**Background**

Chemical plants, fillers and drum depots move 208 L steel drums with ordinary lift trucks. On forks or pallets, drums tip and drivers have to strap them. A maker of lift truck attachments wants a hydraulic two-drum clamp with sideshift. It will sell through truck dealers, about 300 a year.

**Goals**

- Grip one drum or two side by side, upright, 575 mm across the shell (ISO 15750).
- Rated load 1,600 kg.
- Open to at least 1,450 mm clear, so that a driver can approach two drums with 150 mm to spare each side.
- Shift two gripped drums at least 200 mm either way without losing them.
- Open or close fully within 10 s.
- Hold the grip when the lever is centred.
- Let the driver feel when a drum is at the right depth.
- Wearing surfaces replaceable with hand tools.

**Constraints**

- Hangs on an ISO 2328 class II carriage: 407 mm over the lips, lips 16 mm thick and 13 mm high.
- Truck oil: 140 bar working, 180 bar at most, 28 L/min, through four hoses with JIC size 6 ends. No electric supply.
- Width closed: 1,100 mm at most.
- Drum axis no more than 550 mm ahead of the carriage face, to save truck capacity.
- Mass 340 kg.
- Indoors and in yards, -10 to 40 °C.
- Works cost: €4,000 at most.
- The maker is a plate fabrication and machining shop. Tools must pay for themselves within the first year, which rules out forging dies and steel sections rolled to order.

---

**How hard it must squeeze**

Friction holds the drums. I take 0.5 for rubber on a painted drum, so 1,600 kg on two pads needs 1,600 × 9.81 / (2 × 0.5) = 15.7 kN on each. Two full drums of 300 kg need only 5.9 kN, and too much force dents them. The grip must therefore be adjustable.

The slides also take their share, because the drum axis stands well ahead of the cylinders. I estimate 6 kN of slide friction at rated load, so each cylinder must pull about 22 kN at 140 bar.

**Two arms that pass each other**

With two drums each arm stands 321 mm out from closed. Another 200 mm of shift makes 521 mm, and I give it 600 mm of stroke. If both arms shared the same slots end to end, each bar could be no longer than half the frame, 495 mm, and would leave its slot before the shift was complete. So each arm gets its own slots. It runs on two bars 835 mm long, one in the upper beam and one in the lower, 82 mm beside the other arm's. Fully open, 390 mm of each bar is still in the frame. The frame is 990 mm wide.

One cylinder with linked arms and a separate sideshifting frame would also work. That frame would add perhaps 80 mm of depth, taking the drum axis from 479 mm to about 560 mm ahead of the carriage, past the limit. Two cylinders do both jobs: both arms in to clamp, both the same way to shift. They lie between the beams, where they add no depth.

Each cylinder is anchored at the frame end opposite its arm and pulls to grip. Pushing to grip would use the full bore, but the 751 mm cylinder would then have to stand outside the frame when the arm is open.

**Bore, rod and speed**

A 63 mm bore with a 35 mm rod has a ring area of 2,155 mm², so 140 bar gives 30.2 kN. A 50 mm bore with that rod gives 14.0 kN, too little even without friction. An 80 mm bore takes 12.9 s to open on its 14 L/min share. At 63 mm, opening runs at 75 mm/s and takes 8.0 s; closing takes 5.5 s.

Opening against an obstacle near full stroke pushes with 3,117 mm² × 14 MPa = 43.6 kN. Treated as plain rod over the 1,351 mm between mounts, 35 mm buckles at 84 kN.

A welded arm is never quite in line with a cylinder. Each end stud therefore sits in a pair of ball-faced washers with 0.8 mm of end float, held by a slotted nut and split pin. Studs, nuts and washers are the same at both ends.

**Beams and slides**

The beams are one extrusion in 6061-T6, 168 × 78 mm, sawn and drilled. About 8,100 mm² × 990 mm is 22 kg each; the same section in steel is 63 kg and would need its slots milled. Six hundred beams a year share one die, and mass points this way; that the die pays for itself within the first year isn't shown yet. Low-head M16 screws, sunk 22 mm, hold them to two 22 mm back plates in S355, since the arm blocks pass only 10 mm above.

Greased acetal channels line the slots. There is 1.3 mm of total play in depth and 2.3 mm across, because the arms are welded and then straightened to 0.5 mm.

The bars have a 50 × 18 mm head, a 13 mm web and a 35 × 37 mm flange. Full grip makes 30.2 kN × 392 mm = 11.8 kN·m. The nearer bar takes about 60% of it, 7.1 kN·m, on a section modulus of 63 cm³: 112 MPa. A rolled section would suit, but the volume is far too small, so I mill the bars from S460M plate. That wastes nearly half the steel and is the dearest choice here.

**The arm**

Each bar's flange runs unbroken into a grooved root block and is welded along both sides. Two blocks carry a 50 mm thick carrier, and on it stands a 12 mm arm plate rolled to the drum's curve. A hollow stiffener backs the plate, 112 mm deep at its foot. There the grip makes 30.2 kN × 269 mm = 8.1 kN·m, or about 72 kN in the stiffener's 164 × 10 mm back: 44 MPa.

All this but the bars is S355, cut from plate and MAG welded in a jig. The two arms are identical, one turned half a turn, so one jig and one set of parts serve both.

The pad is 6 mm of nitrile rubber vulcanised to a curved aluminium backing and held by six M10 screws. A stop with an upright rib meets the drum at the pads' axis. It reaches 393 mm in from the carrier, to be there already with 150 mm to spare beside two drums. A stop 150 mm shorter would let them go 42 mm deeper, onto the slide bars.

**Keeping the grip**

One steel block on top of the frame holds the valves. CLAMP oil passes a piloted check to both ring sides, and the check traps it when the lever centres and relieves it above 180 bar. For shifting, oil goes to one piston side. The oil leaving that ring side draws the other arm in, so the gap stays.

Two reliefs set the forces. They leave the works at 50 and 20 bar, which gives 10.8 kN of grip for full drums; rated load needs 140 and 45 bar. If the trailing arm bottoms while shifting, the shift pressure works against the grip: 30.17 kN − 4.5 MPa × 3,117 mm² = 16.1 kN before slide friction, against the 15.7 kN needed. That margin is too thin to rely on without a test. Slide friction then resists the leading arm's opening, so it adds to the grip. Only a single drum gets there, since with two the leading arm meets its own stop first; at half the rated load, 800 kg, it needs 7.8 kN.

The barrels move only by their end float, so the four wire-braid hoses inside hardly flex. They bend at 100 mm on their centreline. A hoop and two brackets guard the valves.

**Building and servicing it**

1. Weld an anchor to each back plate and bolt the beams on.
2. Slide the liners in and fix them with plugs put in through the slots.
3. Lay in the assembled cylinders and nut them to the anchors.
4. Fit the valve block, hoses, guards and cylinder covers.
5. Feed each arm in from its own side, nut the rod and fit the split pin.
6. Bolt on the hooks, purge, and set the throttles and reliefs.

To change liners, close the arms and unscrew the four plugs just outside them, then open the arms and unscrew the other four. Lower the clamp until the arms rest on blocks, and draw the liners out one at a time, at the frame end away from their arm. Pads come off with six screws, and small holes beside these take a drift if a pad sticks.

**Check against the brief**

- One or two drums: met. The closed gap is 510 mm at the pads' deepest line.
- Clear opening 1,450 mm: met, 1,634 mm at the pad tips.
- Rated load 1,600 kg: the grip is met on paper, about 24 kN after friction against 15.7 kN. The friction of 0.5 is to be tested, on wet drums too. A 2 g bump would take 31.4 kN, so the drums would slip: a pad with more friction or a larger bore has to be worked out.
- Strength at rated load and full shift: not proven. I estimate 290 MPa in the bars, and 400 MPa in a 2 g bump. S355, at about 335 MPa yield in this thickness, would bend in the bump, so the bars are S460M, at 430 MPa. That leaves only 30 MPa over my estimate, so the bump is to be tested as well. The liners see an estimated 19 MPa, also to be tested. Fatigue at the ends of the root welds has yet to be calculated.
- Shift 200 mm with two drums: met for travel, 279 mm; that the shift pressure overcomes the slides' drag is to be tested. A single drum shifts only 33 mm before the trailing arm bottoms, and the grip then left at rated load is to be tested too.
- Full travel within 10 s: met, 8.0 s at worst.
- Holding with the lever centred: to be tested.
- Drum depth: met with up to 150 mm to spare on each side, where the stop rib is right within about 2 mm. Closed, the stops end 31 mm short of the other arm's carrier, so they can't reach much further. Not met with the arms fully open: two drums then have 279 mm to spare and can go 42 mm deeper, onto the slide bars, so the driver has to close about 130 mm a side first. A single drum then has 567 mm to spare and can go 56 mm deeper, onto the cylinder covers, so for one drum he has to close about 420 mm a side. Both misses stay open: a stop fixed to the frame must be designed, or the buyer asked whether closing first will do.
- Wearing surfaces replaceable with hand tools: met for the pads, and on paper for the liners. Each arm weighs over 100 kg, but it can stay in the frame. The plugs stand 365 mm from the middle and have 21 mm heads. A closed arm ends at 345 mm, which leaves the plugs on its own side 9 mm clear; open, its bars end 105 mm short of the middle, which bares the others. How freely the liners draw out past an arm resting on blocks is to be tested.
- Carriage: met, with 1 mm of play in height and 0.5 mm at the lips.
- Oil supply: met for the connections, as all four inlets are JIC size 6. At 180 bar the barrel sees 87 MPa in its plain wall and about 165 MPa under its port boss, against a yield of 355 MPa. The port hole's notch and pressure cycling aren't in these sums and must be added before release.
- Width: met, 997 mm over the cylinder studs against 1,100 mm.
- Drum axis: met, 479 mm ahead of the carriage face against 550 mm.
- Mass 340 kg: missed. The frame at about 160 kg and two arms at 116 kg make 392 kg, 15% over. I kept the heavy arms for strength. Some 50 kg must come out, from the solid 31 kg carriers and then the back plates; how much each can spare has to be worked out.
- Temperature: the liners have room for a 30 K change; cold running is to be tested. In yards the blackened bolts and stud washers would rust, so they need a better coating.
- Cost: not costed. The €4,000 and the payback of die, pad mould and jigs have to be reckoned before release. The shared extrusion, the identical arms and cylinders, and cut plate serve it; the milled bars work against it.

**Open points**

Not yet in the model that follows:

- Holding up its release: the mass, the grip in a 2 g bump, the drum depth with the arms fully open, the coating for yards, and the sums still due for cost, tool payback, weld fatigue and the barrel's port.

design.py (build123d, millimetres) builds the pieces and their assembly, and ends with product, the parts list, where each made piece names the folder of its shop programs. Its other words: bodies: what moves as one, the first standing still; joins: how the copies of a body hold; joints: a tree, each at 0 in the pose drawn; stops: copies that meet at the end of a range; cables: drawn only; order: each copy with the way it comes from, and how far; show: about six seconds of the product at work; stands: false if it is held, hung or bolted down; mounted: what a wall, door or bench holds; set: formed after fitting; part_of: the larger machine; in_place: wound, tied or threaded where it sits; carries: the load of its use; yearly: how many are made in a year; spec: the ratings, loads, sizes and flows of such a product; drives: what moves each axis; tools: tool points with their payload. Part 1 of 2:

FILE: design.py
"""X: downward in service, y: along the beams, z: forward in service."""
from math import cos, degrees, hypot, radians, sin, sqrt, tan

from build123d import *


# Frame
frame_w = 990
hook_t = 36
back_t = 22
back_top, back_bottom = -300, 314
back_w = 270
back_r = 5
cutout_x, cutout_w, cutout_depth = 53, 130, 200
beam_z = hook_t + back_t

# Guide beams
beam_x, beam_w, beam_h, beam_r = 216, 168, 78, 2
slot_pitch = 82
chamber_w, chamber_h, chamber_floor, chamber_r = 61, 29, 20, 3
neck_w, mouth_w = 23, 27
beam_screw_y = (465, 300, 250)
beam_screw_d, beam_hole_d, beam_cbore_d, beam_cbore_depth = 16, 17, 33, 22
dowel_y, dowel_d, dowel_l, dowel_hole_depth = 410, 10, 24, 15  # pressed half way into the back plate
beam_face = -beam_x - beam_w / 2
outer_slot, inner_slot = beam_x + slot_pitch / 2, beam_x - slot_pitch / 2
side_thread_d, side_core_d, side_thread_depth, side_hole_depth = 8, 6.8, 17, 21
jig_point = 118

# Liners and their plugs
liner_l, liner_gap = 986, 7
liner_fit, slide_play, side_play = 0.15, 0.5, 1  # on each side: room for a welded arm in extruded slots
plug_y, plug_d, plug_pitch, plug_l = 365, 16, 2, 18
plug_head_d, plug_head_h, plug_key, plug_key_depth = 21, 3.5, 8, 8  # it goes in through the slot's neck and seats on its floor
plug_relief_d, plug_relief_l = 13, 3
liner_notch_d = 21.4
liner_growth = 2  # one notch locates the liner, the other gives it this much room each way for heat

# Hooks: ISO 2328 class II carriage
carriage_h, lip_t, lip_h, lip_angle, hook_play = 407, 16, 13, 20, 1
throat = lip_t + hook_play / 2
upper_hook_x, upper_hook_w, upper_hook_l = -215, 37, 810
upper_screw_x, upper_screw_y = 18.5, (275, 330, 385)
lower_hook_x = upper_hook_x + carriage_h + hook_play
lower_hook_y, lower_hook_w, lower_hook_l = 285, 77, 76
hook_screw_x, hook_screw_pitch, hook_cbore_d, hook_cbore_depth = 56, 40, 26, 17
tab_w, tab_depth, tab_tail, tab_fit, tab_slot_h = 16, 8, 6, 0.1, 17  # keyed right through the hook, and welded at its tail
tab_l = tab_tail + upper_hook_w + tab_depth

# T-bars
bar_steel = "structural steel S460M"  # high-strength and weldable
head_w, head_h, head_chamfer = 50, 18, 1.5
web_t, web_r = 13, 4
flange_w, flange_h, flange_r = 35, 37, 3
head_z = beam_z + chamber_floor + (chamber_h - head_h) / 2
root_z, bar_top = 146, 185
bar_h = bar_top - head_z
bar_l, nose_l, nose_angle = 835, 37, 38
notch_l, notch_gap, notch_root_r = 43, 1, 8  # the flange ends short of the root block's outer face

# Carrier, root blocks and drum stop
carrier_in, carrier_w, carrier_t = 212, 133, 50
carrier_out = carrier_in + carrier_w
root_w, root_t, flare_l, root_r, root_edge_r = 112, 50, 195, 4, 3
cheek_l = 125  # the flare ends where it is still thick enough to weld
run_out_l = 25  # weld metal, ground smooth, carries the flare on into the bar
root_l = carrier_w + cheek_l
root_groove_at, root_groove_r, root_fit = 30, 11, 0.2  # the bar's flange runs on unbroken in this groove
bar_setback = carrier_out + frame_w / 2 - bar_l
carrier_l = 2 * beam_x + root_w
carrier_x, carrier_z = -slot_pitch / 2, root_z + root_t
carrier_top = carrier_z + carrier_t
belly_l, belly_h, carrier_r = 206, 12, 3
stop_edge, stop_w, stop_l, stop_t = 205, 85, 393, 15  # meets drums with 150 to spare, and clears the other arm when closed
stop_rib_t, stop_nose_r = 12, 30  # the rib stops a drum on the pads' axis

# Welds: 45 degree bevels where the faces are flush, fillets elsewhere
weld_bevel, cheek_bevel, cheek_bevel_at, weld_leg = 9, 4, 10, 8

# Cylinder mounts
cyl_x, cyl_z = 75, 123
mount_t, mount_hole_d, mount_cbore_d, mount_cbore_depth = 40, 29, 45, 25
pin_groove_w, pin_groove_end = 16, 42
lug_top = carrier_z - belly_h - cyl_z
lug_top_w, lug_waist_w, lug_waist, lug_foot_w, lug_drop = 118, 82, 28, 74, 31
lug_waist_r, lug_foot_r = 40, 26
anchor_t, anchor_r, anchor_foot, anchor_flare = 25, 46, 51, 5
anchor_pad_r = 36
ear_reach, ear_h, ear_r = 84, 45, 21
notch_x, notch_r = -56, 18
ear_bolt_x, ear_bolt_z, ear_hole_d = -65, 31.5, 13.5
ear_seat_r, ear_seat_depth = 18, 5
stud_d, stud_pitch, stud_l = 20, 1.5, 48
stud_relief_d, stud_relief_l, relief_r, relief_angle = 17.7, 4.5, 2, 30
relief_flank = (stud_d - stud_relief_d) / 2 / tan(radians(relief_angle))
# The nut draws two ball-faced washers tight collar to collar; they swivel and float in the mount's cones
washer_d, washer_bore, washer_t, washer_ball_r, collar_d = 38, 20.5, 3.5, 33, 26
cone_d, cone_angle, end_float = 37, 30, 0.8
mount_gap = washer_t + end_float
ball_centre = washer_t + cone_d / 2 * tan(radians(cone_angle)) - washer_ball_r / cos(radians(cone_angle))
roll_pin_at, roll_pin_d, roll_pin_l, roll_pin_depth = 28, 8, 24, 15  # keeps the barrel from turning
roll_pin_over = 0.01  # m6
roll_hole_d, roll_hole_depth = 11, 10
nut_af, nut_h, crown_d, crown_h, crown_slot = 30, 16, 28, 6, 4.5  # the sizes of DIN 935
pin_d = 4
nut_seat = mount_gap + mount_t - mount_cbore_depth + washer_t
washer_l = nut_seat / 2
pin_at = nut_seat + nut_h + crown_h / 2

# Arm: angles are measured about the drum's axis, upward from the pad's deepest line
drum_r = 288  # 208 L steel drum, ISO 15750
rubber_t, backing_t = 6, 12
arm_w, arm_t = 260, 12
backing_r = drum_r + rubber_t
arm_ri = backing_r + backing_t
arm_ro = arm_ri + arm_t
arm_tip_angle, arm_low_angle, arm_flat, arm_bend_r = 31, 32, 14, 36
tip_bevel = 5
drum_z = 515
stop_rib_h = drum_z - drum_r - bar_top
arm_foot_y = (arm_ro + arm_bend_r) * cos(radians(arm_low_angle)) - arm_flat * sin(radians(arm_low_angle)) - arm_bend_r
arm_crease_z = (arm_ro + arm_bend_r) * sin(radians(arm_low_angle)) + arm_flat * cos(radians(arm_low_angle))
arm_foot_z = drum_z - carrier_top
drum_y = arm_foot_y - arm_t - carrier_in
pad_from, pad_to, pad_w, pad_bevel = -27, 31, 258, 6
pad_screw_x, pad_screw_angles = 112, (-20, 2, 24)
pad_screw_d, pad_hole_d, pad_cbore_d, pad_cbore_depth = 10, 11, 25, 7.5
knock_x, knock_drop, knock_d = 96, 4.5, 5.5
stiff_w, rib_t, rib_r, stiff_t = 184, 10, 6, 10
stiff_tip_angle, stiff_lean, stiff_upper_l, stiff_bend_r = 23, 4, 112, 30

# Cylinder, measured along its axis from the base's shoulder
bore, barrel_d, rod_d, stroke = 63, 76, 35, 600
base_y = frame_w / 2 - mount_t - mount_gap
rod_shoulder = base_y + carrier_out - mount_t - mount_gap
flats_af, flats_l = 30, 12
base_l, spigot_l, spigot_d, weld_prep = 36, 4, 62.9, 3
weld_root_d = bore + 2  # the barrel's seam is welded right through, onto the spigot
recess_d, recess_pilot_d, recess_floor = 40, 20, 13
piston_at, piston_l, piston_d, piston_bore = base_l + spigot_l, 30, 62.5, 22
seal_groove_d, seal_groove_w, seal_groove_at = 52, 4.2, 20  # ISO 7425-1
band_groove_d, band_groove_w, band_groove_at = 60, 9.7, 5  # ISO 10766
rod_seat_d, rod_tail_l = 21.96, 26
rod_ring_d, rod_ring_w, rod_ring_at = 18, 3.4, 20
gland_at = piston_at + piston_l + stroke
gland_nose_d, gland_nose_l, gland_seat_d, gland_bore = 52, 14, 63.92, 35.1
gland_groove_d, gland_groove_w, gland_groove_at = 59.2, 5.4, 18
gland_thread_d, gland_pitch, gland_thread_at = 68, 1.5, 35
gland_relief_d, gland_relief_l = 65.6, 3
gland_flange_at, gland_flange_t, gland_neck_d, gland_neck_l = 53, 6, 54, 6
gland_l = gland_flange_at + gland_flange_t + gland_neck_l
cup_groove_d, cup_groove_w, cup_groove_at = 43, 7, 44  # ISO 5597
wiper_groove_w, wiper_groove_at, wiper_mouth_d, wiper_h = 5, 58, 40.5, 8  # ISO 6195 A: the lip stands out of the gland
spanner_pcd, spanner_d, spanner_depth = 65, 5, 4
barrel_l = gland_at + gland_flange_at - base_l
barrel_thread_l, barrel_relief_l, barrel_relief_d, barrel_lead_l = 19, 4, 68.4, 4
barrel_lead_d, barrel_seat_d, barrel_ramp_l = 65.4, 64, 2  # the gland's seat is bored once the port boss is welded on
base_port_at, head_port_at, port_angle = 20, gland_at + 7, 25
boss_d, boss_l, boss_seat, boss_seat_d = 24, 20, 35.5, 24.5
elbow_h, elbow_d, elbow_reach = 15.5, 20, 14
lead_in = 1

# Ports: SAE J1926 and JIC size 6 (9/16-18 UNF), test port size 4 (7/16-20 UNF)
port_d, port_pitch, port_depth, port_stud_l = 14.29, 1.411, 13, 10
port_drill_d, port_drill_depth = 12.9, 16
test_d, test_pitch, test_drill_d, test_depth = 11.11, 1.27, 9.85, 11.5
# Cones that wedge the O-rings, as (mouth, angle, depth): SAE J1926-1 sizes 6 and 4, ISO 6149-1 M20
port_cone, test_cone, cavity_cone = (15.6, 12, 2.5), (12.4, 12, 2.4), (21.8, 15, 2.4)
way_d = 7
fitting_af, adapter_hex_l, nipple_l = 17.5, 6, 12
swivel_l, swivel_grip, ferrule_d, ferrule_l, hose_grip = 16, 10, 20, 28, 22
hose_d, hose_bore, hose_bend_r, hose_z = 17, 9.5, 100, 47  # EN 857 2SC DN10 wants 90 inside the bend
hose_rise_x, hose_pass_z, hose_rise_y = -125, 70, (265, 345)
# The hose guard holds the hoses to the upper beam's back, clear of the carriage
shield_x, shield_l, shield_w, shield_h, shield_t, shield_r = -194, 116, 164, 21.5, 2, 2
shield_foot, shield_screw_y, shield_screw_l, shield_hole_depth = 28, 98, 12, 15

# Cylinder covers
cover_t, cover_r, cover_edge, cover_drop = 4, 48, 80, 61
cover_wide_l, cover_step = 165, 11  # narrower where the two covers lie side by side
stay_gap = 1  # to the gland's flange
cover_l = mount_t - anchor_t + mount_gap + gland_at + gland_l - gland_neck_l + stay_gap
cover_boss_w, cover_boss_l, cover_bolt_d = 25, 25, 12
stay_t, stay_bore, stay_ear_r = 6, 54.6, 12

# Valve block: x from the beam's face, z from its rear face
valve_w, valve_l, valve_h, valve_z = 88, 160, 92, 28
step_w, step_h = 24, 38  # sets the hose nuts clear of the beam, with room for a spanner
outer_x, inner_x, test_x = -73, -42, -48
gallery_x = (outer_x + inner_x) / 2
gallery_z, check_z, relief_z = 30, 46, 77
middle_z = (check_z + relief_z) / 2
outlet_z = hose_z - valve_z
cavity_d, cavity_pitch, cavity_thread_l = 20, 1.5, 12
cavity_steps = ((18.5, 22), (16, 40), (15, 58))
land_lead_angle, land_lead_l = 20, 1.35  # each sealing bore begins with this cone
land_cones = [((d + 2 * land_lead_l * tan(radians(land_lead_angle)), land_lead_angle, land_lead_l), at) for (_, at), (d, _) in zip(cavity_steps, cavity_steps[1:])]
base_line_y, feed_y, ring_line_y, clamp_y, open_y = 63, 45, 21, 15, -24
bleed_d, bleed_pitch, bleed_l, bleed_bore, bleed_at, bleed_thread_depth = 6, 1, 6, 0.6, 20, 28
blank_d, blank_pitch, blank_l, blank_thread_l = 8, 1, 8, 10  # DIN 906
valve_screw_y = 31
valve_hole_d, valve_cbore_d, valve_cbore_depth = 9, 14, 9.5
cartridge_af = 24

# Guards and nameplate
hoop_l, hoop_reach, hoop_h, hoop_t, hoop_r, hoop_z = 370, 140, 45, 6, 8, 85
hoop_foot_l, hoop_bolt_y, hoop_bolt_z = 68, 228, 117
apron_l, apron_drop, apron_r = 210, 58, 10
guard_y, guard_w, guard_t, guard_r = 107, 50, 10, 15
guard_reach, guard_top, guard_foot = 85, 147, 54
guard_bolt_z, guard_bolt_pitch, guard_hole_d = 68, 24, 9
guard_sink_d = 2.24 * side_thread_d  # ISO 10642: flush heads let a socket onto the cartridges
small_washer_t = 1.6
plate_l, plate_h, plate_t, plate_y, plate_z = 90, 40, 1, 330, 112
rivet_pitch, rivet_z, rivet_d, rivet_l = 78, 118, 3, 6

BOTTOM = (Align.CENTER, Align.CENTER, Align.MIN)
TOP = (Align.CENTER, Align.CENTER, Align.MAX)
SIDES = (-1, 1)

# Holes in the upper beam's outer face, as (y, z), and the upper hook's screws, as (x, y)
hoop_bolts = [(s * hoop_bolt_y + k * guard_bolt_pitch / 2, hoop_bolt_z) for s in SIDES for k in SIDES]
guard_bolts = [(s * guard_y + k * guard_bolt_pitch / 2, guard_bolt_z) for s in SIDES for k in SIDES]
valve_screws = [(s * valve_screw_y, valve_z + middle_z) for s in SIDES]
rivets = [(plate_y + s * rivet_pitch / 2, rivet_z) for s in SIDES]
upper_screws = [(-upper_screw_x, s * y) for s in SIDES for y in upper_screw_y]


def facing(origin, way):
    """A place whose z points along way."""
    return Plane(origin, x_dir=(0, 1, 0) if way[1] == 0 else (0, 0, 1), z_dir=way).location


def valve_rear(x, y):
    return facing((x, y, 0), (0, 0, -1))


def valve_top(y, z):
    return facing((-valve_w, y, z), (-1, 0, 0))


def valve_end(side, x, z):
    return facing((x, side * valve_l / 2, z), (0, side, 0))


def valve_seat(y, z):
    return facing((0, y, z), (1, 0, 0))


def valve_step(y):
    return facing((-step_w, y, outlet_z), (1, 0, 0))


def valve_front(x, y):
    return facing((x, y, valve_h), (0, 0, 1))


# The valve's mouths
supply_ports = {
    "clamp": valve_rear(outer_x, clamp_y),
    "open": valve_rear(outer_x, open_y),
    "shift near": valve_rear(outer_x, base_line_y),
    "shift far": valve_rear(outer_x, -base_line_y),
}
outlet_ports = [valve_step(y) for y in (-base_line_y, -ring_line_y, ring_line_y, base_line_y)]
hose_ports = [*supply_ports.values(), *outlet_ports]
test_port = valve_front(test_x, clamp_y)
bleed_mouth = valve_top(clamp_y, gallery_z)
base_check_seats = [valve_end(s, outer_x, check_z) for s in SIDES]
clamp_check_seat = valve_end(1, inner_x, check_z)
check_seats = [*base_check_seats, clamp_check_seat]
relief_seats = [valve_end(1, x, relief_z) for x in (inner_x, outer_x)]
# Its oil ways, as (mouth, depth)
half_way = valve_l / 2 + 1
plugged_ways = [
    *[(valve_rear(inner_x, s * ring_line_y), check_z) for s in SIDES],  # both ring sides to the grip gallery
    (valve_end(-1, inner_x, check_z), half_way),  # grip gallery, shut by the clamp check
    *[(valve_end(s, gallery_x, gallery_z), half_way) for s in SIDES],  # OPEN gallery
    (valve_top(open_y, gallery_z), valve_w + gallery_x),  # from its port
    *[(valve_top(s * feed_y, gallery_z), valve_w + gallery_x) for s in SIDES],  # OPEN passes behind the base checks
    *[(valve_rear(outer_x, s * feed_y), check_z) for s in SIDES],  # and feeds them
    (valve_front(gallery_x, base_line_y), valve_h - gallery_z),  # OPEN rises beside the clamp check and the clamp relief
    *[(valve_seat(base_line_y, z), -gallery_x) for z in (check_z, relief_z)],  # pilots the one and meets the other's side
    (bleed_mouth, valve_w + outer_x + way_d / 2),  # CLAMP to the bleed orifice
    (valve_top(clamp_y, middle_z), valve_w + test_x),  # CLAMP to the test port
    (valve_seat(clamp_y, relief_z), -test_x),  # and on to the clamp relief's nose
    (valve_rear(inner_x, feed_y), relief_z),  # and on to the clamp check
    (valve_end(-1, outer_x, relief_z), half_way),  # one base line to the sideshift relief's nose
]
open_ways = [
    (supply_ports["clamp"], middle_z),  # it pilots the base checks on its way
    (supply_ports["open"], gallery_z),
    (supply_ports["shift near"], relief_z),  # base lines: outlet, base check, sideshift relief
    (supply_ports["shift far"], relief_z),
    *zip(outlet_ports, [-x - step_w for x in (outer_x, inner_x, inner_x, outer_x)]),
    (test_port, valve_h - middle_z),
    *[(seat, half_way) for seat in check_seats + relief_seats],
]


def polar(r, angle):
    """(y, z) of a point on the arm, from the drum's axis."""
    return Vector(-r * cos(radians(angle)), r * sin(radians(angle)))


def radial(x, r, angle):
    """A place on the arm whose z points away from the drum's axis."""
    return Rot(90 - angle, 0, 0) * Pos(x, 0, r)


def corners(sketch, *points):
    """The sketch's vertices nearest to the points."""
    return [sketch.vertices().sort_by_distance((*point, 0))[0] for point in points]


def drilled(d, depth, point=140):
    """The room that a drill leaves, from z = 0 downward."""
    tip = d / 2 / tan(radians(point / 2))
    return Solid.revolve(Face(Wire.make_polygon([(0, 0, 0), (d / 2, 0, 0), (d / 2, 0, -depth), (0, 0, -depth - tip)])), 360, Axis.Z)


def seal_seat(d, angle, depth):
    """The cone that leads an O-ring in, from z = 0 downward; it runs out at 45 degrees."""
    r = d / 2 - depth * tan(radians(angle))
    outline = [(0, 0, 0), (d / 2, 0, 0), (r, 0, -depth), (r - lead_in, 0, -depth - lead_in), (0, 0, -depth - lead_in)]
    return Solid.revolve(Face(Wire.make_polygon(outline)), 360, Axis.Z)


def half_section(points):
    """The (r, z) outline of a turned piece; the root corners of its thread reliefs are rounded."""
    with BuildSketch(Plane.XZ) as section:
        with BuildLine():
            Polyline(*points, close=True)
        make_face()
        if roots := [point for point in points if point[0] == stud_relief_d / 2]:
            fillet(corners(section, *roots), relief_r)
    return section.sketch


def wedge(size, length):
    """A weld's section, drawn along x; its legs run along +y and +z."""
    return Solid.extrude(Face(Wire.make_polygon([(-length / 2, y, z) for y, z in ((0, 0), (size, 0), (0, size))])), (length, 0, 0))


def groove(d, root_d, at, width):
    return [(d / 2, at), (root_d / 2, at), (root_d / 2, at + width), (d / 2, at + width)]


def stud(shoulder, way):
    """A mounting stud's outline, from its tip to its shoulder."""
    r, relief = stud_d / 2, stud_relief_d / 2
    points = [(0, stud_l), (r - stud_pitch, stud_l), (r, stud_l - stud_pitch), (r, stud_relief_l + relief_flank), (relief, stud_relief_l), (relief, 0)]
    return [(x, shoulder + way * z) for x, z in points]


# ---------------------------------------------------------------- frame


def beam_section():
    roof = chamber_floor + chamber_h
    with BuildSketch() as section:
        RectangleRounded(beam_w, beam_h, beam_r, align=(Align.CENTER, Align.MIN))
        with Locations(*[(s * slot_pitch / 2, chamber_floor + chamber_h / 2) for s in SIDES]):
            RectangleRounded(chamber_w, chamber_h, chamber_r, mode=Mode.SUBTRACT)
        with Locations(*[(s * slot_pitch / 2, 0) for s in SIDES]):
            Polygon((-neck_w / 2, roof), (neck_w / 2, roof), (mouth_w / 2, beam_h), (-mouth_w / 2, beam_h), align=None, mode=Mode.SUBTRACT)
        lips = [((s * slot_pitch + k * w) / 2, z) for s in SIDES for k in SIDES for w, z in ((neck_w, roof), (mouth_w, beam_h))]
        fillet(corners(section, *lips), lead_in)
    return section.sketch


def make_lower_beam():
    section = Plane.XZ * beam_section()
    with BuildPart() as beam:
        extrude(section, frame_w / 2, both=True)
        with Locations(*[(0, s * y, beam_h) for s in SIDES for y in beam_screw_y]):
            CounterBoreHole(beam_hole_d / 2, beam_cbore_d / 2, beam_cbore_depth)
        with GridLocations(slot_pitch, 2 * plug_y, 2, 2):
            Cylinder(plug_d / 2, chamber_floor, align=BOTTOM, mode=Mode.SUBTRACT)
        with Locations(*[facing((0, s * dowel_y, 0), (0, 0, -1)) for s in SIDES]):
            add(drilled(dowel_d, dowel_hole_depth, jig_point), mode=Mode.SUBTRACT)
    return beam.part


def beam_side(holes):
    return [facing((-beam_w / 2, y, z - beam_z), (-1, 0, 0)) for y, z in holes]


shield_holes = [facing((slot_pitch / 2, s * shield_screw_y, 0), (0, 0, -1)) for s in SIDES]


def make_upper_beam():
    plain = make_lower_beam()
    with BuildPart() as beam:
        add(plain)
        with Locations(*beam_side(hoop_bolts + guard_bolts + valve_screws)):
            Cylinder(side_thread_d / 2, side_thread_depth, align=TOP, mode=Mode.SUBTRACT)
            add(drilled(side_core_d, side_hole_depth, jig_point), mode=Mode.SUBTRACT)
        with Locations(*shield_holes):
            Cylinder(side_thread_d / 2, shield_screw_l, align=TOP, mode=Mode.SUBTRACT)
            add(drilled(side_core_d, shield_hole_depth, jig_point), mode=Mode.SUBTRACT)
        with Locations(*beam_side(rivets)):
            add(drilled(rivet_d, rivet_l + 1, jig_point), mode=Mode.SUBTRACT)
    return beam.part


def liner_section():
    """One of the two channels that wrap a T-head, about the head's middle."""
    x, z = chamber_w / 2 - liner_fit, chamber_h / 2 - liner_fit
    xi, zi = head_w / 2 + side_play, head_h / 2 + slide_play
    with BuildSketch() as section:
        Polygon((liner_gap / 2, -z), (x, -z), (x, z), (neck_w / 2, z), (neck_w / 2, zi), (xi, zi), (xi, -zi), (liner_gap / 2, -zi), align=None)
        fillet(corners(section, (x, z), (x, -z)), chamber_r)
        fillet(corners(section, (xi, zi), (xi, -zi)), head_chamfer)
    return section.sketch


def make_liner():
    section = Plane.XZ * liner_section()
    with BuildPart() as liner:
        extrude(section, liner_l / 2, both=True)
        with BuildSketch():
            with Locations((0, -plug_y)):
                Circle(liner_notch_d / 2)
            with Locations((0, plug_y)):
                SlotCenterToCenter(2 * liner_growth, liner_notch_d, rotation=90)
        extrude(amount=-chamber_h, mode=Mode.SUBTRACT)
    return liner.part


def make_liner_plug():
    """z = 0 is the slot's floor."""
    r, head, tip = plug_d / 2, plug_head_d / 2, plug_relief_d / 2
    profile = [
        (0, plug_head_h), (head - 0.5, plug_head_h), (head, plug_head_h - 0.5), (head, 0), (tip, 0), (tip, -plug_relief_l),
        (r, -plug_relief_l), (r, r - tip - plug_l), (tip, -plug_l), (0, -plug_l),
    ]
    with BuildPart() as plug:
        revolve(half_section(profile), Axis.Z)
        with Locations((0, 0, plug_head_h)):
            add(drilled(plug_key, plug_key_depth + 2), mode=Mode.SUBTRACT)
        extrude(key_socket(plug_key + 0.1, plug_head_h), -plug_key_depth, mode=Mode.SUBTRACT)
    return plug.part


def back_outline(side):
    """A back plate, about the frame's middle; side -1 is the near one."""
    end, x = side * frame_w / 2, side * cutout_x
    with BuildSketch() as outline:
        with Locations(((back_top + back_bottom) / 2, end - side * back_w / 2)):
            RectangleRounded(back_bottom - back_top, back_w, back_r)
        with Locations((x, end)):
            SlotOverall(2 * cutout_depth, cutout_w, rotation=90, mode=Mode.SUBTRACT)
        fillet(corners(outline, *[(x + s * cutout_w / 2, end) for s in SIDES]), back_r)
    return outline.sketch


def back_holes(side):
    """Tapped holes and dowel holes."""
    tapped = [(s * beam_x, side * y) for s in SIDES for y in beam_screw_y]
    tapped += [(lower_hook_x + hook_screw_x, side * lower_hook_y + s * hook_screw_pitch / 2) for s in SIDES]
    tapped += [(upper_hook_x + x, y) for x, y in upper_screws if side * y > 0]
    dowels = [(s * beam_x, side * dowel_y) for s in SIDES]
    return tapped, dowels


def back_plate(side):
    tapped, dowels = back_holes(side)
    with BuildPart() as plate:
        extrude(back_outline(side), back_t)
        with Locations(*tapped):
            Hole(beam_screw_d / 2)
        with Locations(*[(x, y, back_t) for x, y in dowels]):
            add(drilled(dowel_d, dowel_hole_depth, jig_point), mode=Mode.SUBTRACT)
    return plate.part


def make_near_back_plate():
    return back_plate(-1)


def make_far_back_plate():
    return back_plate(1)


def hook_section(width):
    """x = 0 is the face that meets the carriage's lip; the nose points to +x."""
    nose = hook_t - throat
    with BuildSketch(Plane.XZ) as section:
        Polygon((-width, 0), (lip_h, 0), (lip_h, nose - lip_h * tan(radians(lip_angle))), (0, nose), (0, hook_t), (-width, hook_t), align=None)
    return section.sketch


def make_upper_hook():
    with BuildPart() as hook:
        extrude(hook_section(upper_hook_w), upper_hook_l / 2, both=True)
        with Locations(*[facing((x, y, 0), (0, 0, -1)) for x, y in upper_screws]):
            CounterBoreHole(beam_hole_d / 2, hook_cbore_d / 2, hook_cbore_depth)
        with Locations((0, 0, hook_t)):
            Box(2 * upper_hook_w, tab_w + 2 * tab_fit, tab_slot_h, align=TOP, mode=Mode.SUBTRACT)
    return hook.part


def make_lower_hook():
    with BuildPart() as hook:
        extrude(hook_section(lower_hook_w), lower_hook_l / 2, both=True)
        with Locations(*[facing((-hook_screw_x, s * hook_screw_pitch / 2, 0), (0, 0, -1)) for s in SIDES]):
            CounterBoreHole(beam_hole_d / 2, hook_cbore_d / 2, hook_cbore_depth)
    return hook.part


def make_centring_tab():
    with BuildPart() as tab:
        Box(tab_l, tab_w, lip_t, align=(Align.MAX, Align.CENTER, Align.MIN))
    return tab.part


def stud_seat(way):
    """The room for a stud, its washers, its nut and the groove for its split pin, which runs along way * y."""
    sink = (cone_d - mount_hole_d) / 2 * tan(radians(cone_angle))
    with BuildPart(mode=Mode.PRIVATE) as room:
        Cylinder(mount_cbore_d / 2, mount_cbore_depth, align=TOP)
        Cylinder(mount_hole_d / 2, mount_t, align=TOP)
        with Locations(Pos(0, 0, -mount_t), facing((0, 0, -mount_cbore_depth), (0, 0, -1))):
            Cone(cone_d / 2, mount_hole_d / 2, sink, align=BOTTOM)
        with Locations(facing((0, 0, 0), (0, way, 0))):
            Cylinder(pin_groove_w / 2, pin_groove_end, align=BOTTOM)
            with Locations((0, 0, pin_groove_end)):
                Sphere(pin_groove_w / 2)
    return room.part


def anchor_outline():
    foot, under = beam_z - cyl_z, anchor_r - ear_h
    ankle = foot + 2 * anchor_flare
    notch_end = (-anchor_foot, under - notch_r - sqrt(notch_r**2 - (anchor_foot + notch_x) ** 2))
    with BuildSketch() as outline:
        with BuildLine():
            Polyline(notch_end, (-anchor_foot, ankle), (-anchor_foot - anchor_flare, foot), (anchor_r + anchor_flare, foot), (anchor_r, ankle), (anchor_r, 0))
            CenterArc((0, 0), anchor_r, 0, 90)
            FilletPolyline((0, anchor_r), (-ear_reach, anchor_r), (-ear_reach, under), (notch_x, under), radius=ear_r)
            ThreePointArc((notch_x, under), (notch_x + notch_r, under - notch_r), notch_end)
        make_face()
    return outline.sketch


def mount_bevel(y):
    """The weld groove on a mount's outer face, along its edge at y."""
    return Location((0, y, 0), (180, 0, 0) if y > 0 else (0, 180, 0)) * wedge(weld_bevel, 2 * lug_top_w)


def make_anchor():
    seat = stud_seat(-1)
    with BuildPart() as anchor:
        extrude(anchor_outline(), anchor_t, dir=(0, 0, -1))
        with BuildSketch():
            Circle(anchor_pad_r)
            Rectangle(2 * anchor_pad_r, cyl_z - beam_z, align=(Align.CENTER, Align.MAX))
        extrude(amount=-mount_t)
        add(seat, mode=Mode.SUBTRACT)
        with BuildSketch():
            with Locations((ear_bolt_x + ear_seat_r, ear_bolt_z - ear_seat_r)):
                RectangleRounded(4 * ear_seat_r, 4 * ear_seat_r, ear_seat_r, align=(Align.MAX, Align.MIN))
        extrude(amount=-ear_seat_depth, mode=Mode.SUBTRACT)
        with Locations((ear_bolt_x, ear_bolt_z)):
            Hole(ear_hole_d / 2)
        with Locations(facing((0, -roll_pin_at, -mount_t), (0, 0, -1))):
            add(drilled(roll_hole_d, roll_hole_depth), mode=Mode.SUBTRACT)
        add(mount_bevel(beam_z - cyl_z), mode=Mode.SUBTRACT)
    return anchor.part


# ---------------------------------------------------------------- arms


def bar_side(stock):
    """A bar from the side, with its nose and the notch at its root, and stock above and below."""
    top, tip = bar_h + stock, bar_h - nose_l * tan(radians(nose_angle))
    knee = (bar_l - (top - tip) / tan(radians(nose_angle)), top)
    seat = (notch_l, root_z - head_z - notch_gap)
    with BuildSketch() as outline:
        Polygon((0, -stock), (bar_l - head_chamfer - stock, -stock), (bar_l, head_chamfer), (bar_l, tip), knee, (seat[0], top), seat, (0, seat[1]), align=None)
        fillet(corners(outline, seat), notch_root_r)
    return outline.sketch


def make_t_bar():
    """Along y from its root; z = 0 under the head."""
    under, side = bar_h - flange_h, Plane.YZ * bar_side(1)
    with BuildPart() as bar:
        with BuildSketch(Plane.XZ) as section:
            Rectangle(head_w, head_h, align=(Align.CENTER, Align.MIN))
            chamfer(section.vertices(), head_chamfer)
            Rectangle(web_t, bar_h, align=(Align.CENTER, Align.MIN))
            with Locations((0, under + flange_h / 2)):
                RectangleRounded(flange_w, flange_h, flange_r)
            fillet(corners(section, *[(s * web_t / 2, z) for s in SIDES for z in (head_h, under)]), web_r)
        extrude(amount=-bar_l)
        extrude(side, head_w, both=True, mode=Mode.INTERSECT)
    return bar.part


def root_outline():
    flare_end = carrier_w + flare_l
    with BuildSketch() as outline:
        with BuildLine():
            FilletPolyline((-root_w / 2, carrier_w), (-root_w / 2, 0), (root_w / 2, 0), (root_w / 2, carrier_w), radius=root_r)
            for s in SIDES:
                TangentArc((s * flange_w / 2, flare_end), (s * root_w / 2, carrier_w), tangent=(0, -1))
            Line((-flange_w / 2, flare_end), (flange_w / 2, flare_end))
        make_face()
        Rectangle(2 * root_w, root_l, align=(Align.CENTER, Align.MIN), mode=Mode.INTERSECT)
    return outline.sketch


def root_bevels():
    """The weld grooves round the face that carries the carrier."""
    with BuildPart(mode=Mode.PRIVATE) as room:
        for turn, half in zip((0, 90, 180, 270), (carrier_w / 2, root_w / 2) * 2):
            add(Pos(0, carrier_w / 2, root_t) * Rot(0, 0, turn) * Location((0, half, 0), (180, 0, 0)) * wedge(weld_bevel, root_w + carrier_w - 2 * half))
    return room.part


cheek_x, cheek_top = flange_w / 2 + root_fit, bar_top - root_z
cheek_weld_l = cheek_l - cheek_bevel_at
cheek_welds = [Location((s * cheek_x, root_l - cheek_weld_l / 2, cheek_top), (0, 0, 90 * s)) * Rot(180, 0, 0) for s in SIDES]
run_outs = [Location((s * flange_w / 2, root_l, cheek_top - flange_h / 2), (0, 90 - 90 * s, 0)) for s in SIDES]


def make_root_block():
    """A saddle, welded above and below along both sides of the bar's flange: 90 MPa in 4 mm throats at full grip."""
    bevels = root_bevels()
    with BuildPart() as block:
        extrude(root_outline(), root_t, dir=(0, 0, 1))
        fillet(block.edges().group_by(Axis.Z)[0], root_edge_r)
        with Locations((0, carrier_w, cheek_top)):
            Box(root_w, flare_l, root_t, align=(Align.CENTER, Align.MIN, Align.MIN), mode=Mode.SUBTRACT)
        with BuildSketch():
            with Locations((0, root_groove_at)):
                RectangleRounded(2 * cheek_x, root_l, root_groove_r, align=(Align.CENTER, Align.MIN))
        extrude(amount=cheek_top, mode=Mode.SUBTRACT)
        add(bevels, mode=Mode.SUBTRACT)
        with Locations(*cheek_welds):
            add(wedge(cheek_bevel, cheek_weld_l), mode=Mode.SUBTRACT)
        with Locations(*[(s * (cheek_x - 1), carrier_w + cheek_bevel_at, cheek_top) for s in SIDES]):
            Cone(0, cheek_bevel + 1, cheek_bevel + 1, align=TOP, mode=Mode.SUBTRACT)
    return block.part


def carrier_outline():
    with BuildSketch() as outline:
        RectangleRounded(carrier_l, carrier_w, carrier_r)
    return outline.sketch


def make_carrier():
    """z = 0 is the seat of the root blocks."""
    with BuildPart() as carrier:
        extrude(carrier_outline(), carrier_t)
        with BuildSketch(Plane.XZ):
            Polygon((-belly_l / 2, -belly_h), (belly_l / 2, -belly_h), (belly_l / 2 + belly_h, 0), (-belly_l / 2 - belly_h, 0), align=None)
        extrude(amount=carrier_w / 2, both=True)
    return carrier.part


def lug_outline():
    right = [(lug_foot_w / 2, -lug_drop), (lug_waist_w / 2, lug_waist), (lug_top_w / 2, lug_top)]
    left = [(-x, y) for x, y in right]
    with BuildSketch() as outline:
        Polygon(*right, *left[::-1], align=None)
        fillet(corners(outline, right[0], left[0]), lug_foot_r)
        fillet(corners(outline, right[1], left[1]), lug_waist_r)
    return outline.sketch


def make_rod_lug():
    seat = stud_seat(1)
    with BuildPart() as lug:
        extrude(lug_outline(), mount_t, dir=(0, 0, -1))
        add(seat, mode=Mode.SUBTRACT)
        add(mount_bevel(lug_top), mode=Mode.SUBTRACT)
    return lug.part


def stop_outline():
    with BuildSketch() as outline:
        Rectangle(stop_w, stop_l, align=(Align.MAX, Align.MIN))
        fillet(outline.vertices().group_by(Axis.Y)[-1], carrier_r)
    return outline.sketch


def make_drum_stop():
    with BuildPart() as stop:
        extrude(stop_outline(), stop_t)
    return stop.part


def stop_rib_outline():
    with BuildSketch() as outline:
        Rectangle(stop_l, stop_rib_h, align=Align.MIN)
        fillet(corners(outline, (stop_l, stop_rib_h)), stop_nose_r)
    return outline.sketch


def make_stop_rib():
    with BuildPart() as rib:
        extrude(stop_rib_outline(), stop_rib_t, dir=(0, 0, -1))
    return rib.part


def arm_face_line(depth, to_angle):
    """The arm plate's curve from its foot upward, depth under its outer face."""
    r, y = arm_ro - depth, depth - arm_foot_y
    roll_start = polar(r, -arm_low_angle)
    bend_end = roll_start + polar(arm_flat, -arm_low_angle - 90)
    with BuildLine(mode=Mode.PRIVATE) as curve:
        Line((y, -arm_foot_z), (y, -arm_crease_z))
        TangentArc((y, -arm_crease_z), bend_end, tangent=(0, 1))
        Line(bend_end, roll_start)
        ThreePointArc(roll_start, polar(r, 0), polar(r, to_angle))
    return curve.line


foot_bevel = Location((0, arm_t - arm_foot_y, -arm_foot_z), (0, 0, 180))
tip_reach = radians(arm_tip_angle - pad_screw_angles[-1])
tip_edge = Vector(0, arm_ro * sin(tip_reach), arm_ro * (cos(tip_reach) - 1))  # from the last row of screws


def make_arm_plate():
    with BuildPart() as plate:
        with BuildSketch(Plane.YZ):
            with BuildLine():
                add(arm_face_line(0, arm_tip_angle))
                add(arm_face_line(arm_t, arm_tip_angle))
                Line(polar(arm_ri, arm_tip_angle), polar(arm_ro, arm_tip_angle))
                Line((-arm_foot_y, -arm_foot_z), (arm_t - arm_foot_y, -arm_foot_z))
            make_face()
        extrude(amount=arm_w / 2, both=True)
        with Locations(*[radial(s * pad_screw_x, arm_ro, a) for s in SIDES for a in pad_screw_angles]):
            CounterBoreHole(pad_hole_d / 2, pad_cbore_d / 2, pad_cbore_depth, 2 * arm_t)
        with Locations(*[radial(s * knock_x, arm_ro, a) * Pos(0, -knock_drop) for s in SIDES for a in pad_screw_angles]):
            Hole(knock_d / 2, 2 * arm_t)  # a drift frees a stuck pad through these
        with Locations(radial(0, arm_ro, pad_screw_angles[0])):
            Hole(knock_d / 2, 2 * arm_t)  # vents the stiffener while it is welded
        add(foot_bevel * wedge(weld_bevel, arm_w), mode=Mode.SUBTRACT)
        with Locations(radial(0, arm_ro, pad_screw_angles[-1]) * Location(tip_edge + (0, tip_bevel, tip_bevel), (180, 0, 0))):
            add(wedge(3 * tip_bevel, arm_w), mode=Mode.SUBTRACT)
    return plate.part


knee_centre = polar(arm_ro - stiff_bend_r, stiff_tip_angle) + polar(stiff_upper_l, stiff_tip_angle - 90)
stiff_lower_l = (arm_foot_z + (knee_centre + polar(stiff_bend_r, stiff_lean)).Y) / cos(radians(stiff_lean))


def stiffener_points(out, more=0):
    """Tip, the knee's start, middle and end, and the foot, out from the back's inner face."""
    knee = [knee_centre + polar(stiff_bend_r + out, a) for a in (stiff_tip_angle, (stiff_tip_angle + stiff_lean) / 2, stiff_lean)]
    return [polar(arm_ro + out, stiff_tip_angle), *knee, knee[2] + polar(stiff_lower_l + more, stiff_lean - 90)]


def make_stiffener_back():
    inner, outer = stiffener_points(0), stiffener_points(stiff_t)
    with BuildPart() as back:
        with BuildSketch(Plane.YZ):
            with BuildLine():
                Polyline(inner[1], inner[0], outer[0], outer[1])
                ThreePointArc(*outer[1:4])
                Polyline(outer[3], outer[4], inner[4], inner[3])
                ThreePointArc(*inner[1:4])
            make_face()
        extrude(amount=stiff_w / 2 - rib_t, both=True)
    return back.part


def rib_outline():
    outer = stiffener_points(stiff_t, stiff_t * tan(radians(stiff_lean)))
    with BuildSketch() as outline:
        with BuildLine():
            add(arm_face_line(0, stiff_tip_angle))
            Polyline(polar(arm_ro, stiff_tip_angle), outer[0], outer[1])
            ThreePointArc(*outer[1:4])
            Polyline(outer[3], outer[4], (-arm_foot_y, -arm_foot_z))
        make_face()
    return outline.sketch


def rib_spine(more=20):
    """The rib's rounded edge, drawn on past both ends."""
    tip, *knee, foot = stiffener_points(stiff_t, more)
    with BuildLine(mode=Mode.PRIVATE) as spine:
        Line(tip + polar(more, stiff_tip_angle + 90), knee[0])
        ThreePointArc(*knee)
        Line(knee[2], foot)
    return spine.wire()


def make_right_rib():
    spine = Pos(0, 0, rib_t) * rib_spine()
    with BuildPart() as rib:
        extrude(rib_outline(), rib_t, dir=(0, 0, 1))
        fillet([edge for edge in rib.edges() if spine.distance_to(edge @ 0.5) < 0.01], rib_r)
    return rib.part


def make_left_rib():
    right = make_right_rib()
    with BuildPart() as rib:
        mirror(right, Plane.XY)
    return rib.part


def pad_section(inner, outer):
    with BuildSketch(Plane.YZ) as section:
        with BuildLine():
            for r in (inner, outer):
                ThreePointArc(polar(r, pad_from), polar(r, 0), polar(r, pad_to))
            for a in (pad_from, pad_to):
                Line(polar(inner, a), polar(outer, a))
        make_face()
    return section.sketch


def make_pad_backing():
    with BuildPart() as backing:
        extrude(pad_section(backing_r, arm_ri), pad_w / 2, both=True)
        with Locations(*[radial(s * pad_screw_x, arm_ri, a) for s in SIDES for a in pad_screw_angles]):
            Hole(pad_screw_d / 2, 2 * backing_t)
    return backing.part


def make_pad_rubber():
    half, face = pad_w / 2, pad_w / 2 - pad_bevel
    with BuildPart() as rubber:
        with BuildSketch():
            Polygon((-half, -backing_r), (half, -backing_r), (face, -drum_r), (-face, -drum_r), align=None)
        revolve(axis=Axis.X)
        with BuildSketch(Plane.YZ):
            inset = degrees(pad_bevel / drum_r)
            ends = [(polar(drum_r, a + s * inset), polar(backing_r, a)) for a, s in ((pad_from, 1), (pad_to, -1))]
            low, high = [(a + (a - b) * 5, b + (b - a) * 12) for a, b in ends]
            Polygon(*high, (-arm_ro - pad_w, 0), *low[::-1], align=None)
        extrude(amount=pad_w, both=True, mode=Mode.INTERSECT)
    return rubber.part


# ---------------------------------------------------------------- weld metal


def mount_weld(outline, y):
    with BuildPart() as weld:
        extrude(outline, weld_bevel, dir=(0, 0, -1))
        add(mount_bevel(y), mode=Mode.INTERSECT)
    return weld.part


def make_root_weld():
    bevels = root_bevels()
    with BuildPart() as weld:
        extrude(root_outline(), root_t, dir=(0, 0, 1))
        add(bevels, mode=Mode.INTERSECT)
    return weld.part


def straight_weld(size, length):
    with BuildPart() as weld:
        add(wedge(size, length))
    return weld.part


def make_run_out_weld():
    """Closes a cheek's end and runs out into the bar's flange, whose side is x = 0."""
    end = (root_outline().vertices().group_by(Axis.Y)[-1].sort_by(Axis.X)[-1].X - flange_w / 2, 0)
    with BuildPart() as weld:
        with BuildSketch():
            with BuildLine():
                Polyline((0, run_out_l), (-flange_r, 0), end)
                TangentArc((0, run_out_l), end, tangent=(0, -1))
            make_face()
        extrude(amount=flange_h / 2, both=True)
        with BuildSketch(Plane.XZ):
            RectangleRounded(flange_w, flange_h, flange_r, align=(Align.MAX, Align.CENTER))
        extrude(amount=-run_out_l, mode=Mode.SUBTRACT)
    return weld.part


def make_arm_weld():
    """The fillets round the stiffener and the arm's foot, and the groove under the arm plate."""
    half, inner = stiff_w / 2, arm_t - arm_foot_y
    heel = stiffener_points(stiff_t, stiff_t * tan(radians(stiff_lean)))[-1].X
    foot, path = Plane.XY.offset(-arm_foot_z), Plane.YZ * arm_face_line(0, stiff_tip_angle)
    prints = ((stiff_w, heel, -arm_foot_y), (arm_w, -arm_foot_y, inner))
    with BuildPart() as weld:
        for width, back, front in prints:
            for grow, z in ((weld_leg, 0), (0, weld_leg)):
                with BuildSketch(foot.offset(z)):
                    with Locations((0, front)):
                        Rectangle(width + 2 * grow, front - back + grow, align=(Align.CENTER, Align.MAX))
            loft()
        with BuildSketch(foot):
            for width, back, front in prints:
                with Locations((0, front)):
                    Rectangle(width, front - back, align=(Align.CENTER, Align.MAX))
        extrude(amount=weld_leg, mode=Mode.SUBTRACT)
        add(foot_bevel * wedge(weld_bevel, arm_w))
        for s in SIDES:
            with BuildSketch(foot):
                Polygon(*[(s * (half + x), -arm_foot_y - y) for x, y in ((0, 0), (0, weld_leg), (weld_leg, 0))][::s], align=None)
            sweep(path=Wire(path.edges()))
        with Locations(radial(0, arm_ro, stiff_tip_angle)):
            add(wedge(weld_leg, stiff_w))
            for s in SIDES:
                with Locations(Location((s * half, 0, 0), (0, 0, 45 - 45 * s))):
                    add(Solid.make_cone(weld_leg, 0, weld_leg, angle=90))
        with Locations(*[radial(s * pad_screw_x, arm_ro, a) for s in SIDES for a in pad_screw_angles]):
            Cylinder(pad_cbore_d / 2, 4 * weld_leg, mode=Mode.SUBTRACT)
        with Locations(*[radial(s * knock_x, arm_ro, a) * Pos(0, -knock_drop) for s in SIDES for a in pad_screw_angles]):
            Cylinder(knock_d / 2, 4 * weld_leg, mode=Mode.SUBTRACT)
    return weld.part


# ---------------------------------------------------------------- cylinders


def port_seat(at):
    """The flat on a cylinder that a port boss stands on."""
    return facing((boss_seat, 0, at), (1, 0, 0))


def make_barrel():
    r, thread_end = barrel_d / 2, barrel_l - barrel_thread_l
    relief = thread_end - barrel_relief_l
    profile = [
        (bore / 2, 0), (weld_root_d / 2, 0), (r, weld_prep), (r, barrel_l), (gland_thread_d / 2, barrel_l), (gland_thread_d / 2, thread_end),
        (barrel_relief_d / 2, thread_end), (barrel_relief_d / 2, relief), (barrel_lead_d / 2, relief), (barrel_seat_d / 2, relief - barrel_lead_l),
        (barrel_seat_d / 2, gland_at - base_l + barrel_ramp_l), (bore / 2, gland_at - base_l),
    ]
    with BuildPart() as barrel:
        revolve(half_section(profile), Axis.Z)
        with Locations(port_seat(head_port_at - base_l)):
            Cylinder(boss_seat_d / 2, boss_l, align=BOTTOM, mode=Mode.SUBTRACT)
            Hole(way_d / 2, boss_l)
    return barrel.part


roll_pin_place = Rot(0, 0, port_angle) * facing((0, -roll_pin_at, 0), (0, 0, -1))


def make_cylinder_base():
    r, spigot = barrel_d / 2, spigot_d / 2
    profile = [
        *stud(0, -1), (r - lead_in, 0), (r, lead_in), (r, base_l - weld_prep), (weld_root_d / 2, base_l), (spigot, base_l),
        (spigot, piston_at - lead_in), (spigot - lead_in, piston_at), (recess_d / 2, piston_at), (recess_d / 2, recess_floor), (0, recess_floor),
    ]
    with BuildPart() as base:
        revolve(half_section(profile), Axis.Z)
        with Locations((0, 0, piston_at)):
            add(drilled(recess_pilot_d, piston_at - recess_floor), mode=Mode.SUBTRACT)
        with Locations(port_seat(base_port_at)):
            Cylinder(boss_seat_d / 2, boss_l, align=BOTTOM, mode=Mode.SUBTRACT)
            Hole(way_d / 2, boss_l)
        with Locations(Rot(0, 0, port_angle) * facing((0, 0, -pin_at), (0, 1, 0))):
            Hole(pin_d / 2)
        with Locations(roll_pin_place):
            add(drilled(roll_pin_d, roll_pin_depth, jig_point), mode=Mode.SUBTRACT)
    return base.part


def make_port_boss():
    with BuildPart() as boss:
        Cylinder(boss_d / 2, boss_l, align=BOTTOM)
        chamfer(boss.edges().filter_by(GeomType.CIRCLE), lead_in / 2)
        Hole(way_d / 2)
        with Locations((0, 0, boss_l)):
            Cylinder(port_d / 2, port_depth, align=TOP, mode=Mode.SUBTRACT)
            add(drilled(port_drill_d, port_drill_depth), mode=Mode.SUBTRACT)
            add(seal_seat(*port_cone), mode=Mode.SUBTRACT)
    return boss.part


rod_l = rod_shoulder - piston_at
tail_relief = (lead_in + relief_flank, lead_in + relief_flank + relief_r)
seat_start = tail_relief[1] + (rod_seat_d - stud_relief_d) / 2 / tan(radians(relief_angle))


def make_rod():
    """z = 0 is the piston's rear face."""
    r, seat, tail = rod_d / 2, rod_seat_d / 2, stud_d / 2
    profile = [
        *stud(rod_l, 1), (r - lead_in, rod_l), (r, rod_l - 3 * lead_in), (r, piston_l + 3 * lead_in), (r - lead_in, piston_l), (seat, piston_l),
        *groove(rod_seat_d, rod_ring_d, rod_ring_at, rod_ring_w)[::-1], (seat, seat_start),
        *[(stud_relief_d / 2, z) for z in tail_relief[::-1]], (tail, lead_in),
        (tail, stud_pitch - rod_tail_l), (tail - stud_pitch, -rod_tail_l), (0, -rod_tail_l),
    ]
    with BuildPart() as rod:
        revolve(half_section(profile), Axis.Z)
        with Locations(facing((0, 0, rod_l + pin_at), (0, 1, 0))):
            Hole(pin_d / 2)
        with Locations(*[(s * (flats_af + rod_d) / 2, 0, rod_l) for s in SIDES]):
            Box(rod_d, rod_d, flats_l, align=TOP, mode=Mode.SUBTRACT)  # a spanner holds it for both nuts
    return rod.part


def make_piston():
    with BuildPart() as piston:
        Cylinder(piston_d / 2, piston_l, align=BOTTOM)
        Hole(piston_bore / 2)
        chamfer(piston.edges().filter_by(GeomType.CIRCLE), lead_in)
        revolve(half_section(groove(bore, band_groove_d, band_groove_at, band_groove_w)), Axis.Z, mode=Mode.SUBTRACT)
        revolve(half_section(groove(bore, seal_groove_d, seal_groove_at, seal_groove_w)), Axis.Z, mode=Mode.SUBTRACT)
    return piston.part


def gland_profile():
    """The outside from the nose to the flange."""
    nose, seat, thread = gland_nose_d / 2, gland_seat_d / 2, gland_thread_d / 2
    return [
        (nose - lead_in, 0), (nose, lead_in), (nose, gland_nose_l), (seat - lead_in, gland_nose_l), (seat, gland_nose_l + lead_in),
        (seat, gland_thread_at), (thread - gland_pitch, gland_thread_at), (thread, gland_thread_at + gland_pitch),
        (thread, gland_flange_at), (barrel_d / 2, gland_flange_at), (barrel_d / 2, gland_flange_at + gland_flange_t),
    ]


def make_gland():
    neck, hole = gland_neck_d / 2, gland_bore / 2
    profile = [*gland_profile(), (neck, gland_l - gland_neck_l), (neck, gland_l - lead_in), (neck - lead_in, gland_l), (hole, gland_l), (hole, lead_in), (hole + lead_in, 0)]
    grooves = [
        groove(barrel_seat_d, gland_groove_d, gland_groove_at, gland_groove_w),
        groove(gland_thread_d, gland_relief_d, gland_flange_at - gland_relief_l, gland_relief_l),
        groove(rod_d, cup_groove_d, cup_groove_at, cup_groove_w),
        groove(rod_d, cup_groove_d, wiper_groove_at, wiper_groove_w),
        groove(rod_d, wiper_mouth_d, wiper_groove_at, wiper_h),
    ]
    with BuildPart() as gland:
        revolve(half_section(profile), Axis.Z)
        for section in grooves:
            revolve(half_section(section), Axis.Z, mode=Mode.SUBTRACT)
        with Locations(*[(s * spanner_pcd / 2, 0, gland_l - gland_neck_l) for s in SIDES]):
            add(drilled(spanner_d, spanner_depth), mode=Mode.SUBTRACT)
    return gland.part


def ring(inner, outer, height):
    with BuildPart() as piece:
        Cylinder(outer / 2, height, align=BOTTOM)
        Hole(inner / 2)
    return piece.part


def ball_face(d):
    """Height of a stud washer's ball face at this diameter."""
    return ball_centre + sqrt(washer_ball_r**2 - d**2 / 4)

def make_stud_washer():
    """z = 0 is its flat back."""
    hole, collar = washer_bore / 2, collar_d / 2
    ball = [(d / 2, ball_face(d)) for d in (washer_d, (washer_d + collar_d) / 2, collar_d)]
    with BuildPart() as washer:
        with BuildSketch(Plane.XZ):
            with BuildLine():
                Polyline(ball[2], (collar, washer_l), (hole, washer_l), (hole, lead_in), (hole + lead_in, 0), (washer_d / 2, 0), ball[0])
                ThreePointArc(*ball)
            make_face()
        revolve(axis=Axis.Z)
    return washer.part


def make_cylinder_cover():
    """About the cylinder's axis, from the anchor along -z."""
    with BuildPart() as cover:
        with BuildSketch():
            for r, mode in ((cover_r, Mode.ADD), (cover_r - cover_t, Mode.SUBTRACT)):
                with BuildLine():
                    Polyline((0, r), (-cover_edge, r), (-cover_edge, -cover_drop), (r, -cover_drop), (r, 0))
                    CenterArc((0, 0), r, 0, 90)
                make_face(mode=mode)
        extrude(amount=cover_l, dir=(0, 0, -1))
        with BuildSketch(Plane.XZ):
            with Locations((cover_step - cover_edge, -cover_wide_l)):
                RectangleRounded(cover_edge, cover_l, back_r, align=Align.MAX)
        extrude(amount=-cover_r, mode=Mode.SUBTRACT)
    return cover.part


def make_cover_boss():
    with BuildPart() as boss:
        Box(cover_boss_w, cover_boss_w, cover_boss_l, align=TOP)
        Hole(cover_bolt_d / 2)
    return boss.part


def stay_outline():
    reach = hypot(ear_bolt_x, ear_bolt_z)
    with BuildSketch() as outline:
        Circle(barrel_d / 2)
        SlotCenterPoint((ear_bolt_x / 2, ear_bolt_z / 2), (ear_bolt_x, ear_bolt_z), 2 * stay_ear_r)
        fillet([v for v in outline.vertices() if v.X < 0 and hypot(v.X, v.Y) < reach], stay_ear_r)
        Circle(stay_bore / 2, mode=Mode.SUBTRACT)
        with Locations((ear_bolt_x, ear_bolt_z)):
            Circle(ear_hole_d / 2, mode=Mode.SUBTRACT)
    return outline.sketch


def make_cover_stay():
    with BuildPart() as stay:
        extrude(stay_outline(), stay_t, dir=(0, 0, -1))
    return stay.part


# ---------------------------------------------------------------- valve and guards


def make_valve_block():
    with BuildPart() as block:
        Box(valve_w, valve_l, valve_h, align=(Align.MAX, Align.CENTER, Align.MIN))
        Box(step_w, valve_l, step_h, align=(Align.MAX, Align.CENTER, Align.MIN), mode=Mode.SUBTRACT)
        for seats, lands in ((check_seats, 2), (relief_seats, 1)):
            with Locations(*seats):
                Cylinder(cavity_d / 2, cavity_thread_l, align=TOP, mode=Mode.SUBTRACT)
                add(seal_seat(*cavity_cone), mode=Mode.SUBTRACT)
                for d, depth in cavity_steps[: lands + 1]:
                    add(drilled(d, depth), mode=Mode.SUBTRACT)
                for cone, depth in land_cones[:lands]:
                    add(Pos(0, 0, -depth) * seal_seat(*cone), mode=Mode.SUBTRACT)
        for ports, thread, depth, core, cone in ((hose_ports, port_d, port_depth, port_drill_d, port_cone), ([test_port], test_d, test_depth, test_drill_d, test_cone)):
            with Locations(*ports):
                Cylinder(thread / 2, depth, align=TOP, mode=Mode.SUBTRACT)
                add(drilled(core, port_drill_depth), mode=Mode.SUBTRACT)
                add(seal_seat(*cone), mode=Mode.SUBTRACT)
        with Locations(bleed_mouth):
            Cylinder(bleed_d / 2, bleed_thread_depth, align=TOP, mode=Mode.SUBTRACT)
            add(drilled(bleed_d - bleed_pitch, valve_w + gallery_x), mode=Mode.SUBTRACT)
        for mouth, depth in plugged_ways + open_ways:
            with Locations(mouth):
                add(drilled(way_d, depth), mode=Mode.SUBTRACT)
        with Locations(*[mouth for mouth, _ in plugged_ways]):
            Cylinder(blank_d / 2, blank_thread_l, align=TOP, mode=Mode.SUBTRACT)
        with Locations(*[valve_top(s * valve_screw_y, middle_z) for s in SIDES]):
            CounterBoreHole(valve_hole_d / 2, valve_cbore_d / 2, valve_cbore_depth)
    return block.part


def make_hoop_guard():
    """x = 0 is the beam's face, z = 0 the strip's lower edge."""
    y, foot = hoop_l / 2, hoop_l / 2 + hoop_foot_l
    outer = [(-hoop_t, foot), (-hoop_t, y), (-hoop_reach, y)]
    inner = [(hoop_t - hoop_reach, y - hoop_t), (0, y - hoop_t), (0, foot)]
    half = inner + outer
    with BuildPart() as hoop:
        with BuildSketch() as strip:
            Polygon(*half, *[(x, -y) for x, y in half[::-1]], align=None)
            for points, r in (((outer[1], inner[0]), hoop_r), ((outer[2], inner[1]), hoop_r + hoop_t)):
                fillet(corners(strip, *[(x, s * y) for x, y in points for s in SIDES]), r)
        extrude(amount=hoop_h, dir=(0, 0, 1))
        with BuildSketch(Plane.YZ.offset(-hoop_reach)) as apron:
            Rectangle(apron_l, apron_drop, align=(Align.CENTER, Align.MAX))
            fillet(apron.vertices().group_by(Axis.Y)[0], apron_r)
        extrude(amount=hoop_t)
        with Locations(*[facing((0, y, z - hoop_z), (1, 0, 0)) for y, z in hoop_bolts]):
            Hole(guard_hole_d / 2, hoop_t)
    return hoop.part


def make_valve_guard():
    """x = 0 is the beam's face, z = 0 the bolts' line."""
    top, foot = guard_top - guard_bolt_z, guard_foot - guard_bolt_z
    with BuildPart() as guard:
        with BuildSketch(Plane.XZ) as section:
            Polygon((0, foot), (0, top), (-guard_reach, top), (-guard_reach, top - guard_t), (-guard_t, top - guard_t), (-guard_t, foot), align=None)
            fillet(corners(section, (-guard_t, top - guard_t)), guard_r)
            fillet(corners(section, (0, top)), guard_r + guard_t)
        extrude(amount=guard_w / 2, both=True)
        fillet(guard.edges().filter_by(Axis.Z).group_by(Axis.X)[0] + guard.edges().filter_by(Axis.X).group_by(Axis.Z)[0], back_r)
        with Locations(*[facing((-guard_t, s * guard_bolt_pitch / 2, 0), (-1, 0, 0)) for s in SIDES]):
            CounterSinkHole(guard_hole_d / 2, guard_sink_d / 2, guard_t, counter_sink_angle=90)
    return guard.part


def make_hose_guard():
    """A hat section along x; z = 0 is the beam's back."""
    y, foot = shield_w / 2, shield_w / 2 + shield_foot
    inner = [(y - shield_t, shield_t - shield_h), (y - shield_t, 0), (foot, 0)]
    outer = [(foot, -shield_t), (y, -shield_t), (y, -shield_h)]
    half = inner + outer
    with BuildPart() as guard:
        with BuildSketch(Plane.YZ) as section:
            Polygon(*half, *[(-y, z) for y, z in half[::-1]], align=None)
            for points, r in (((inner[0], outer[1]), shield_r), ((inner[1], outer[2]), shield_r + shield_t)):
                fillet(corners(section, *[(s * y, z) for y, z in points for s in SIDES]), r)
        extrude(amount=shield_l / 2, both=True)
        with Locations(*[(-inner_slot - shield_x, s * shield_screw_y) for s in SIDES]):
            Hole(guard_hole_d / 2)
    return guard.part


def nameplate_outline():
    with BuildSketch() as outline:
        RectangleRounded(plate_l, plate_h, 3)
        with Locations(*[(s * rivet_pitch / 2, plate_z - rivet_z) for s in SIDES]):
            Circle(rivet_d / 2 + 0.2, mode=Mode.SUBTRACT)
    return outline.sketch


def make_nameplate():
    with BuildPart() as plate:
        extrude(nameplate_outline(), plate_t)
    return plate.part


# ---------------------------------------------------------------- bought parts


def shank(d, length):
    return half_section([(0, 0), (d / 2, 0), (d / 2, 0.6 - length), (d / 2 - 0.6, -length), (0, -length)])


def hexagon(af, height):
    """A hexagon with turned corners, standing on z = 0."""
    r, edge = af / sqrt(3), af / 16
    with BuildPart(mode=Mode.PRIVATE) as piece:
        with BuildSketch():
            RegularPolygon(r, 6)
        extrude(amount=height)
        crown = [(0, 0), (0.48 * af, 0), (r + 0.1, edge), (r + 0.1, height - edge), (0.48 * af, height), (0, height)]
        revolve(half_section(crown), Axis.Z, mode=Mode.INTERSECT)
    return piece.part


def key_socket(af, z):
    with BuildSketch(Plane.XY.offset(z)) as socket:
        RegularPolygon(af / 2, 6, major_radius=False)
    return socket.sketch
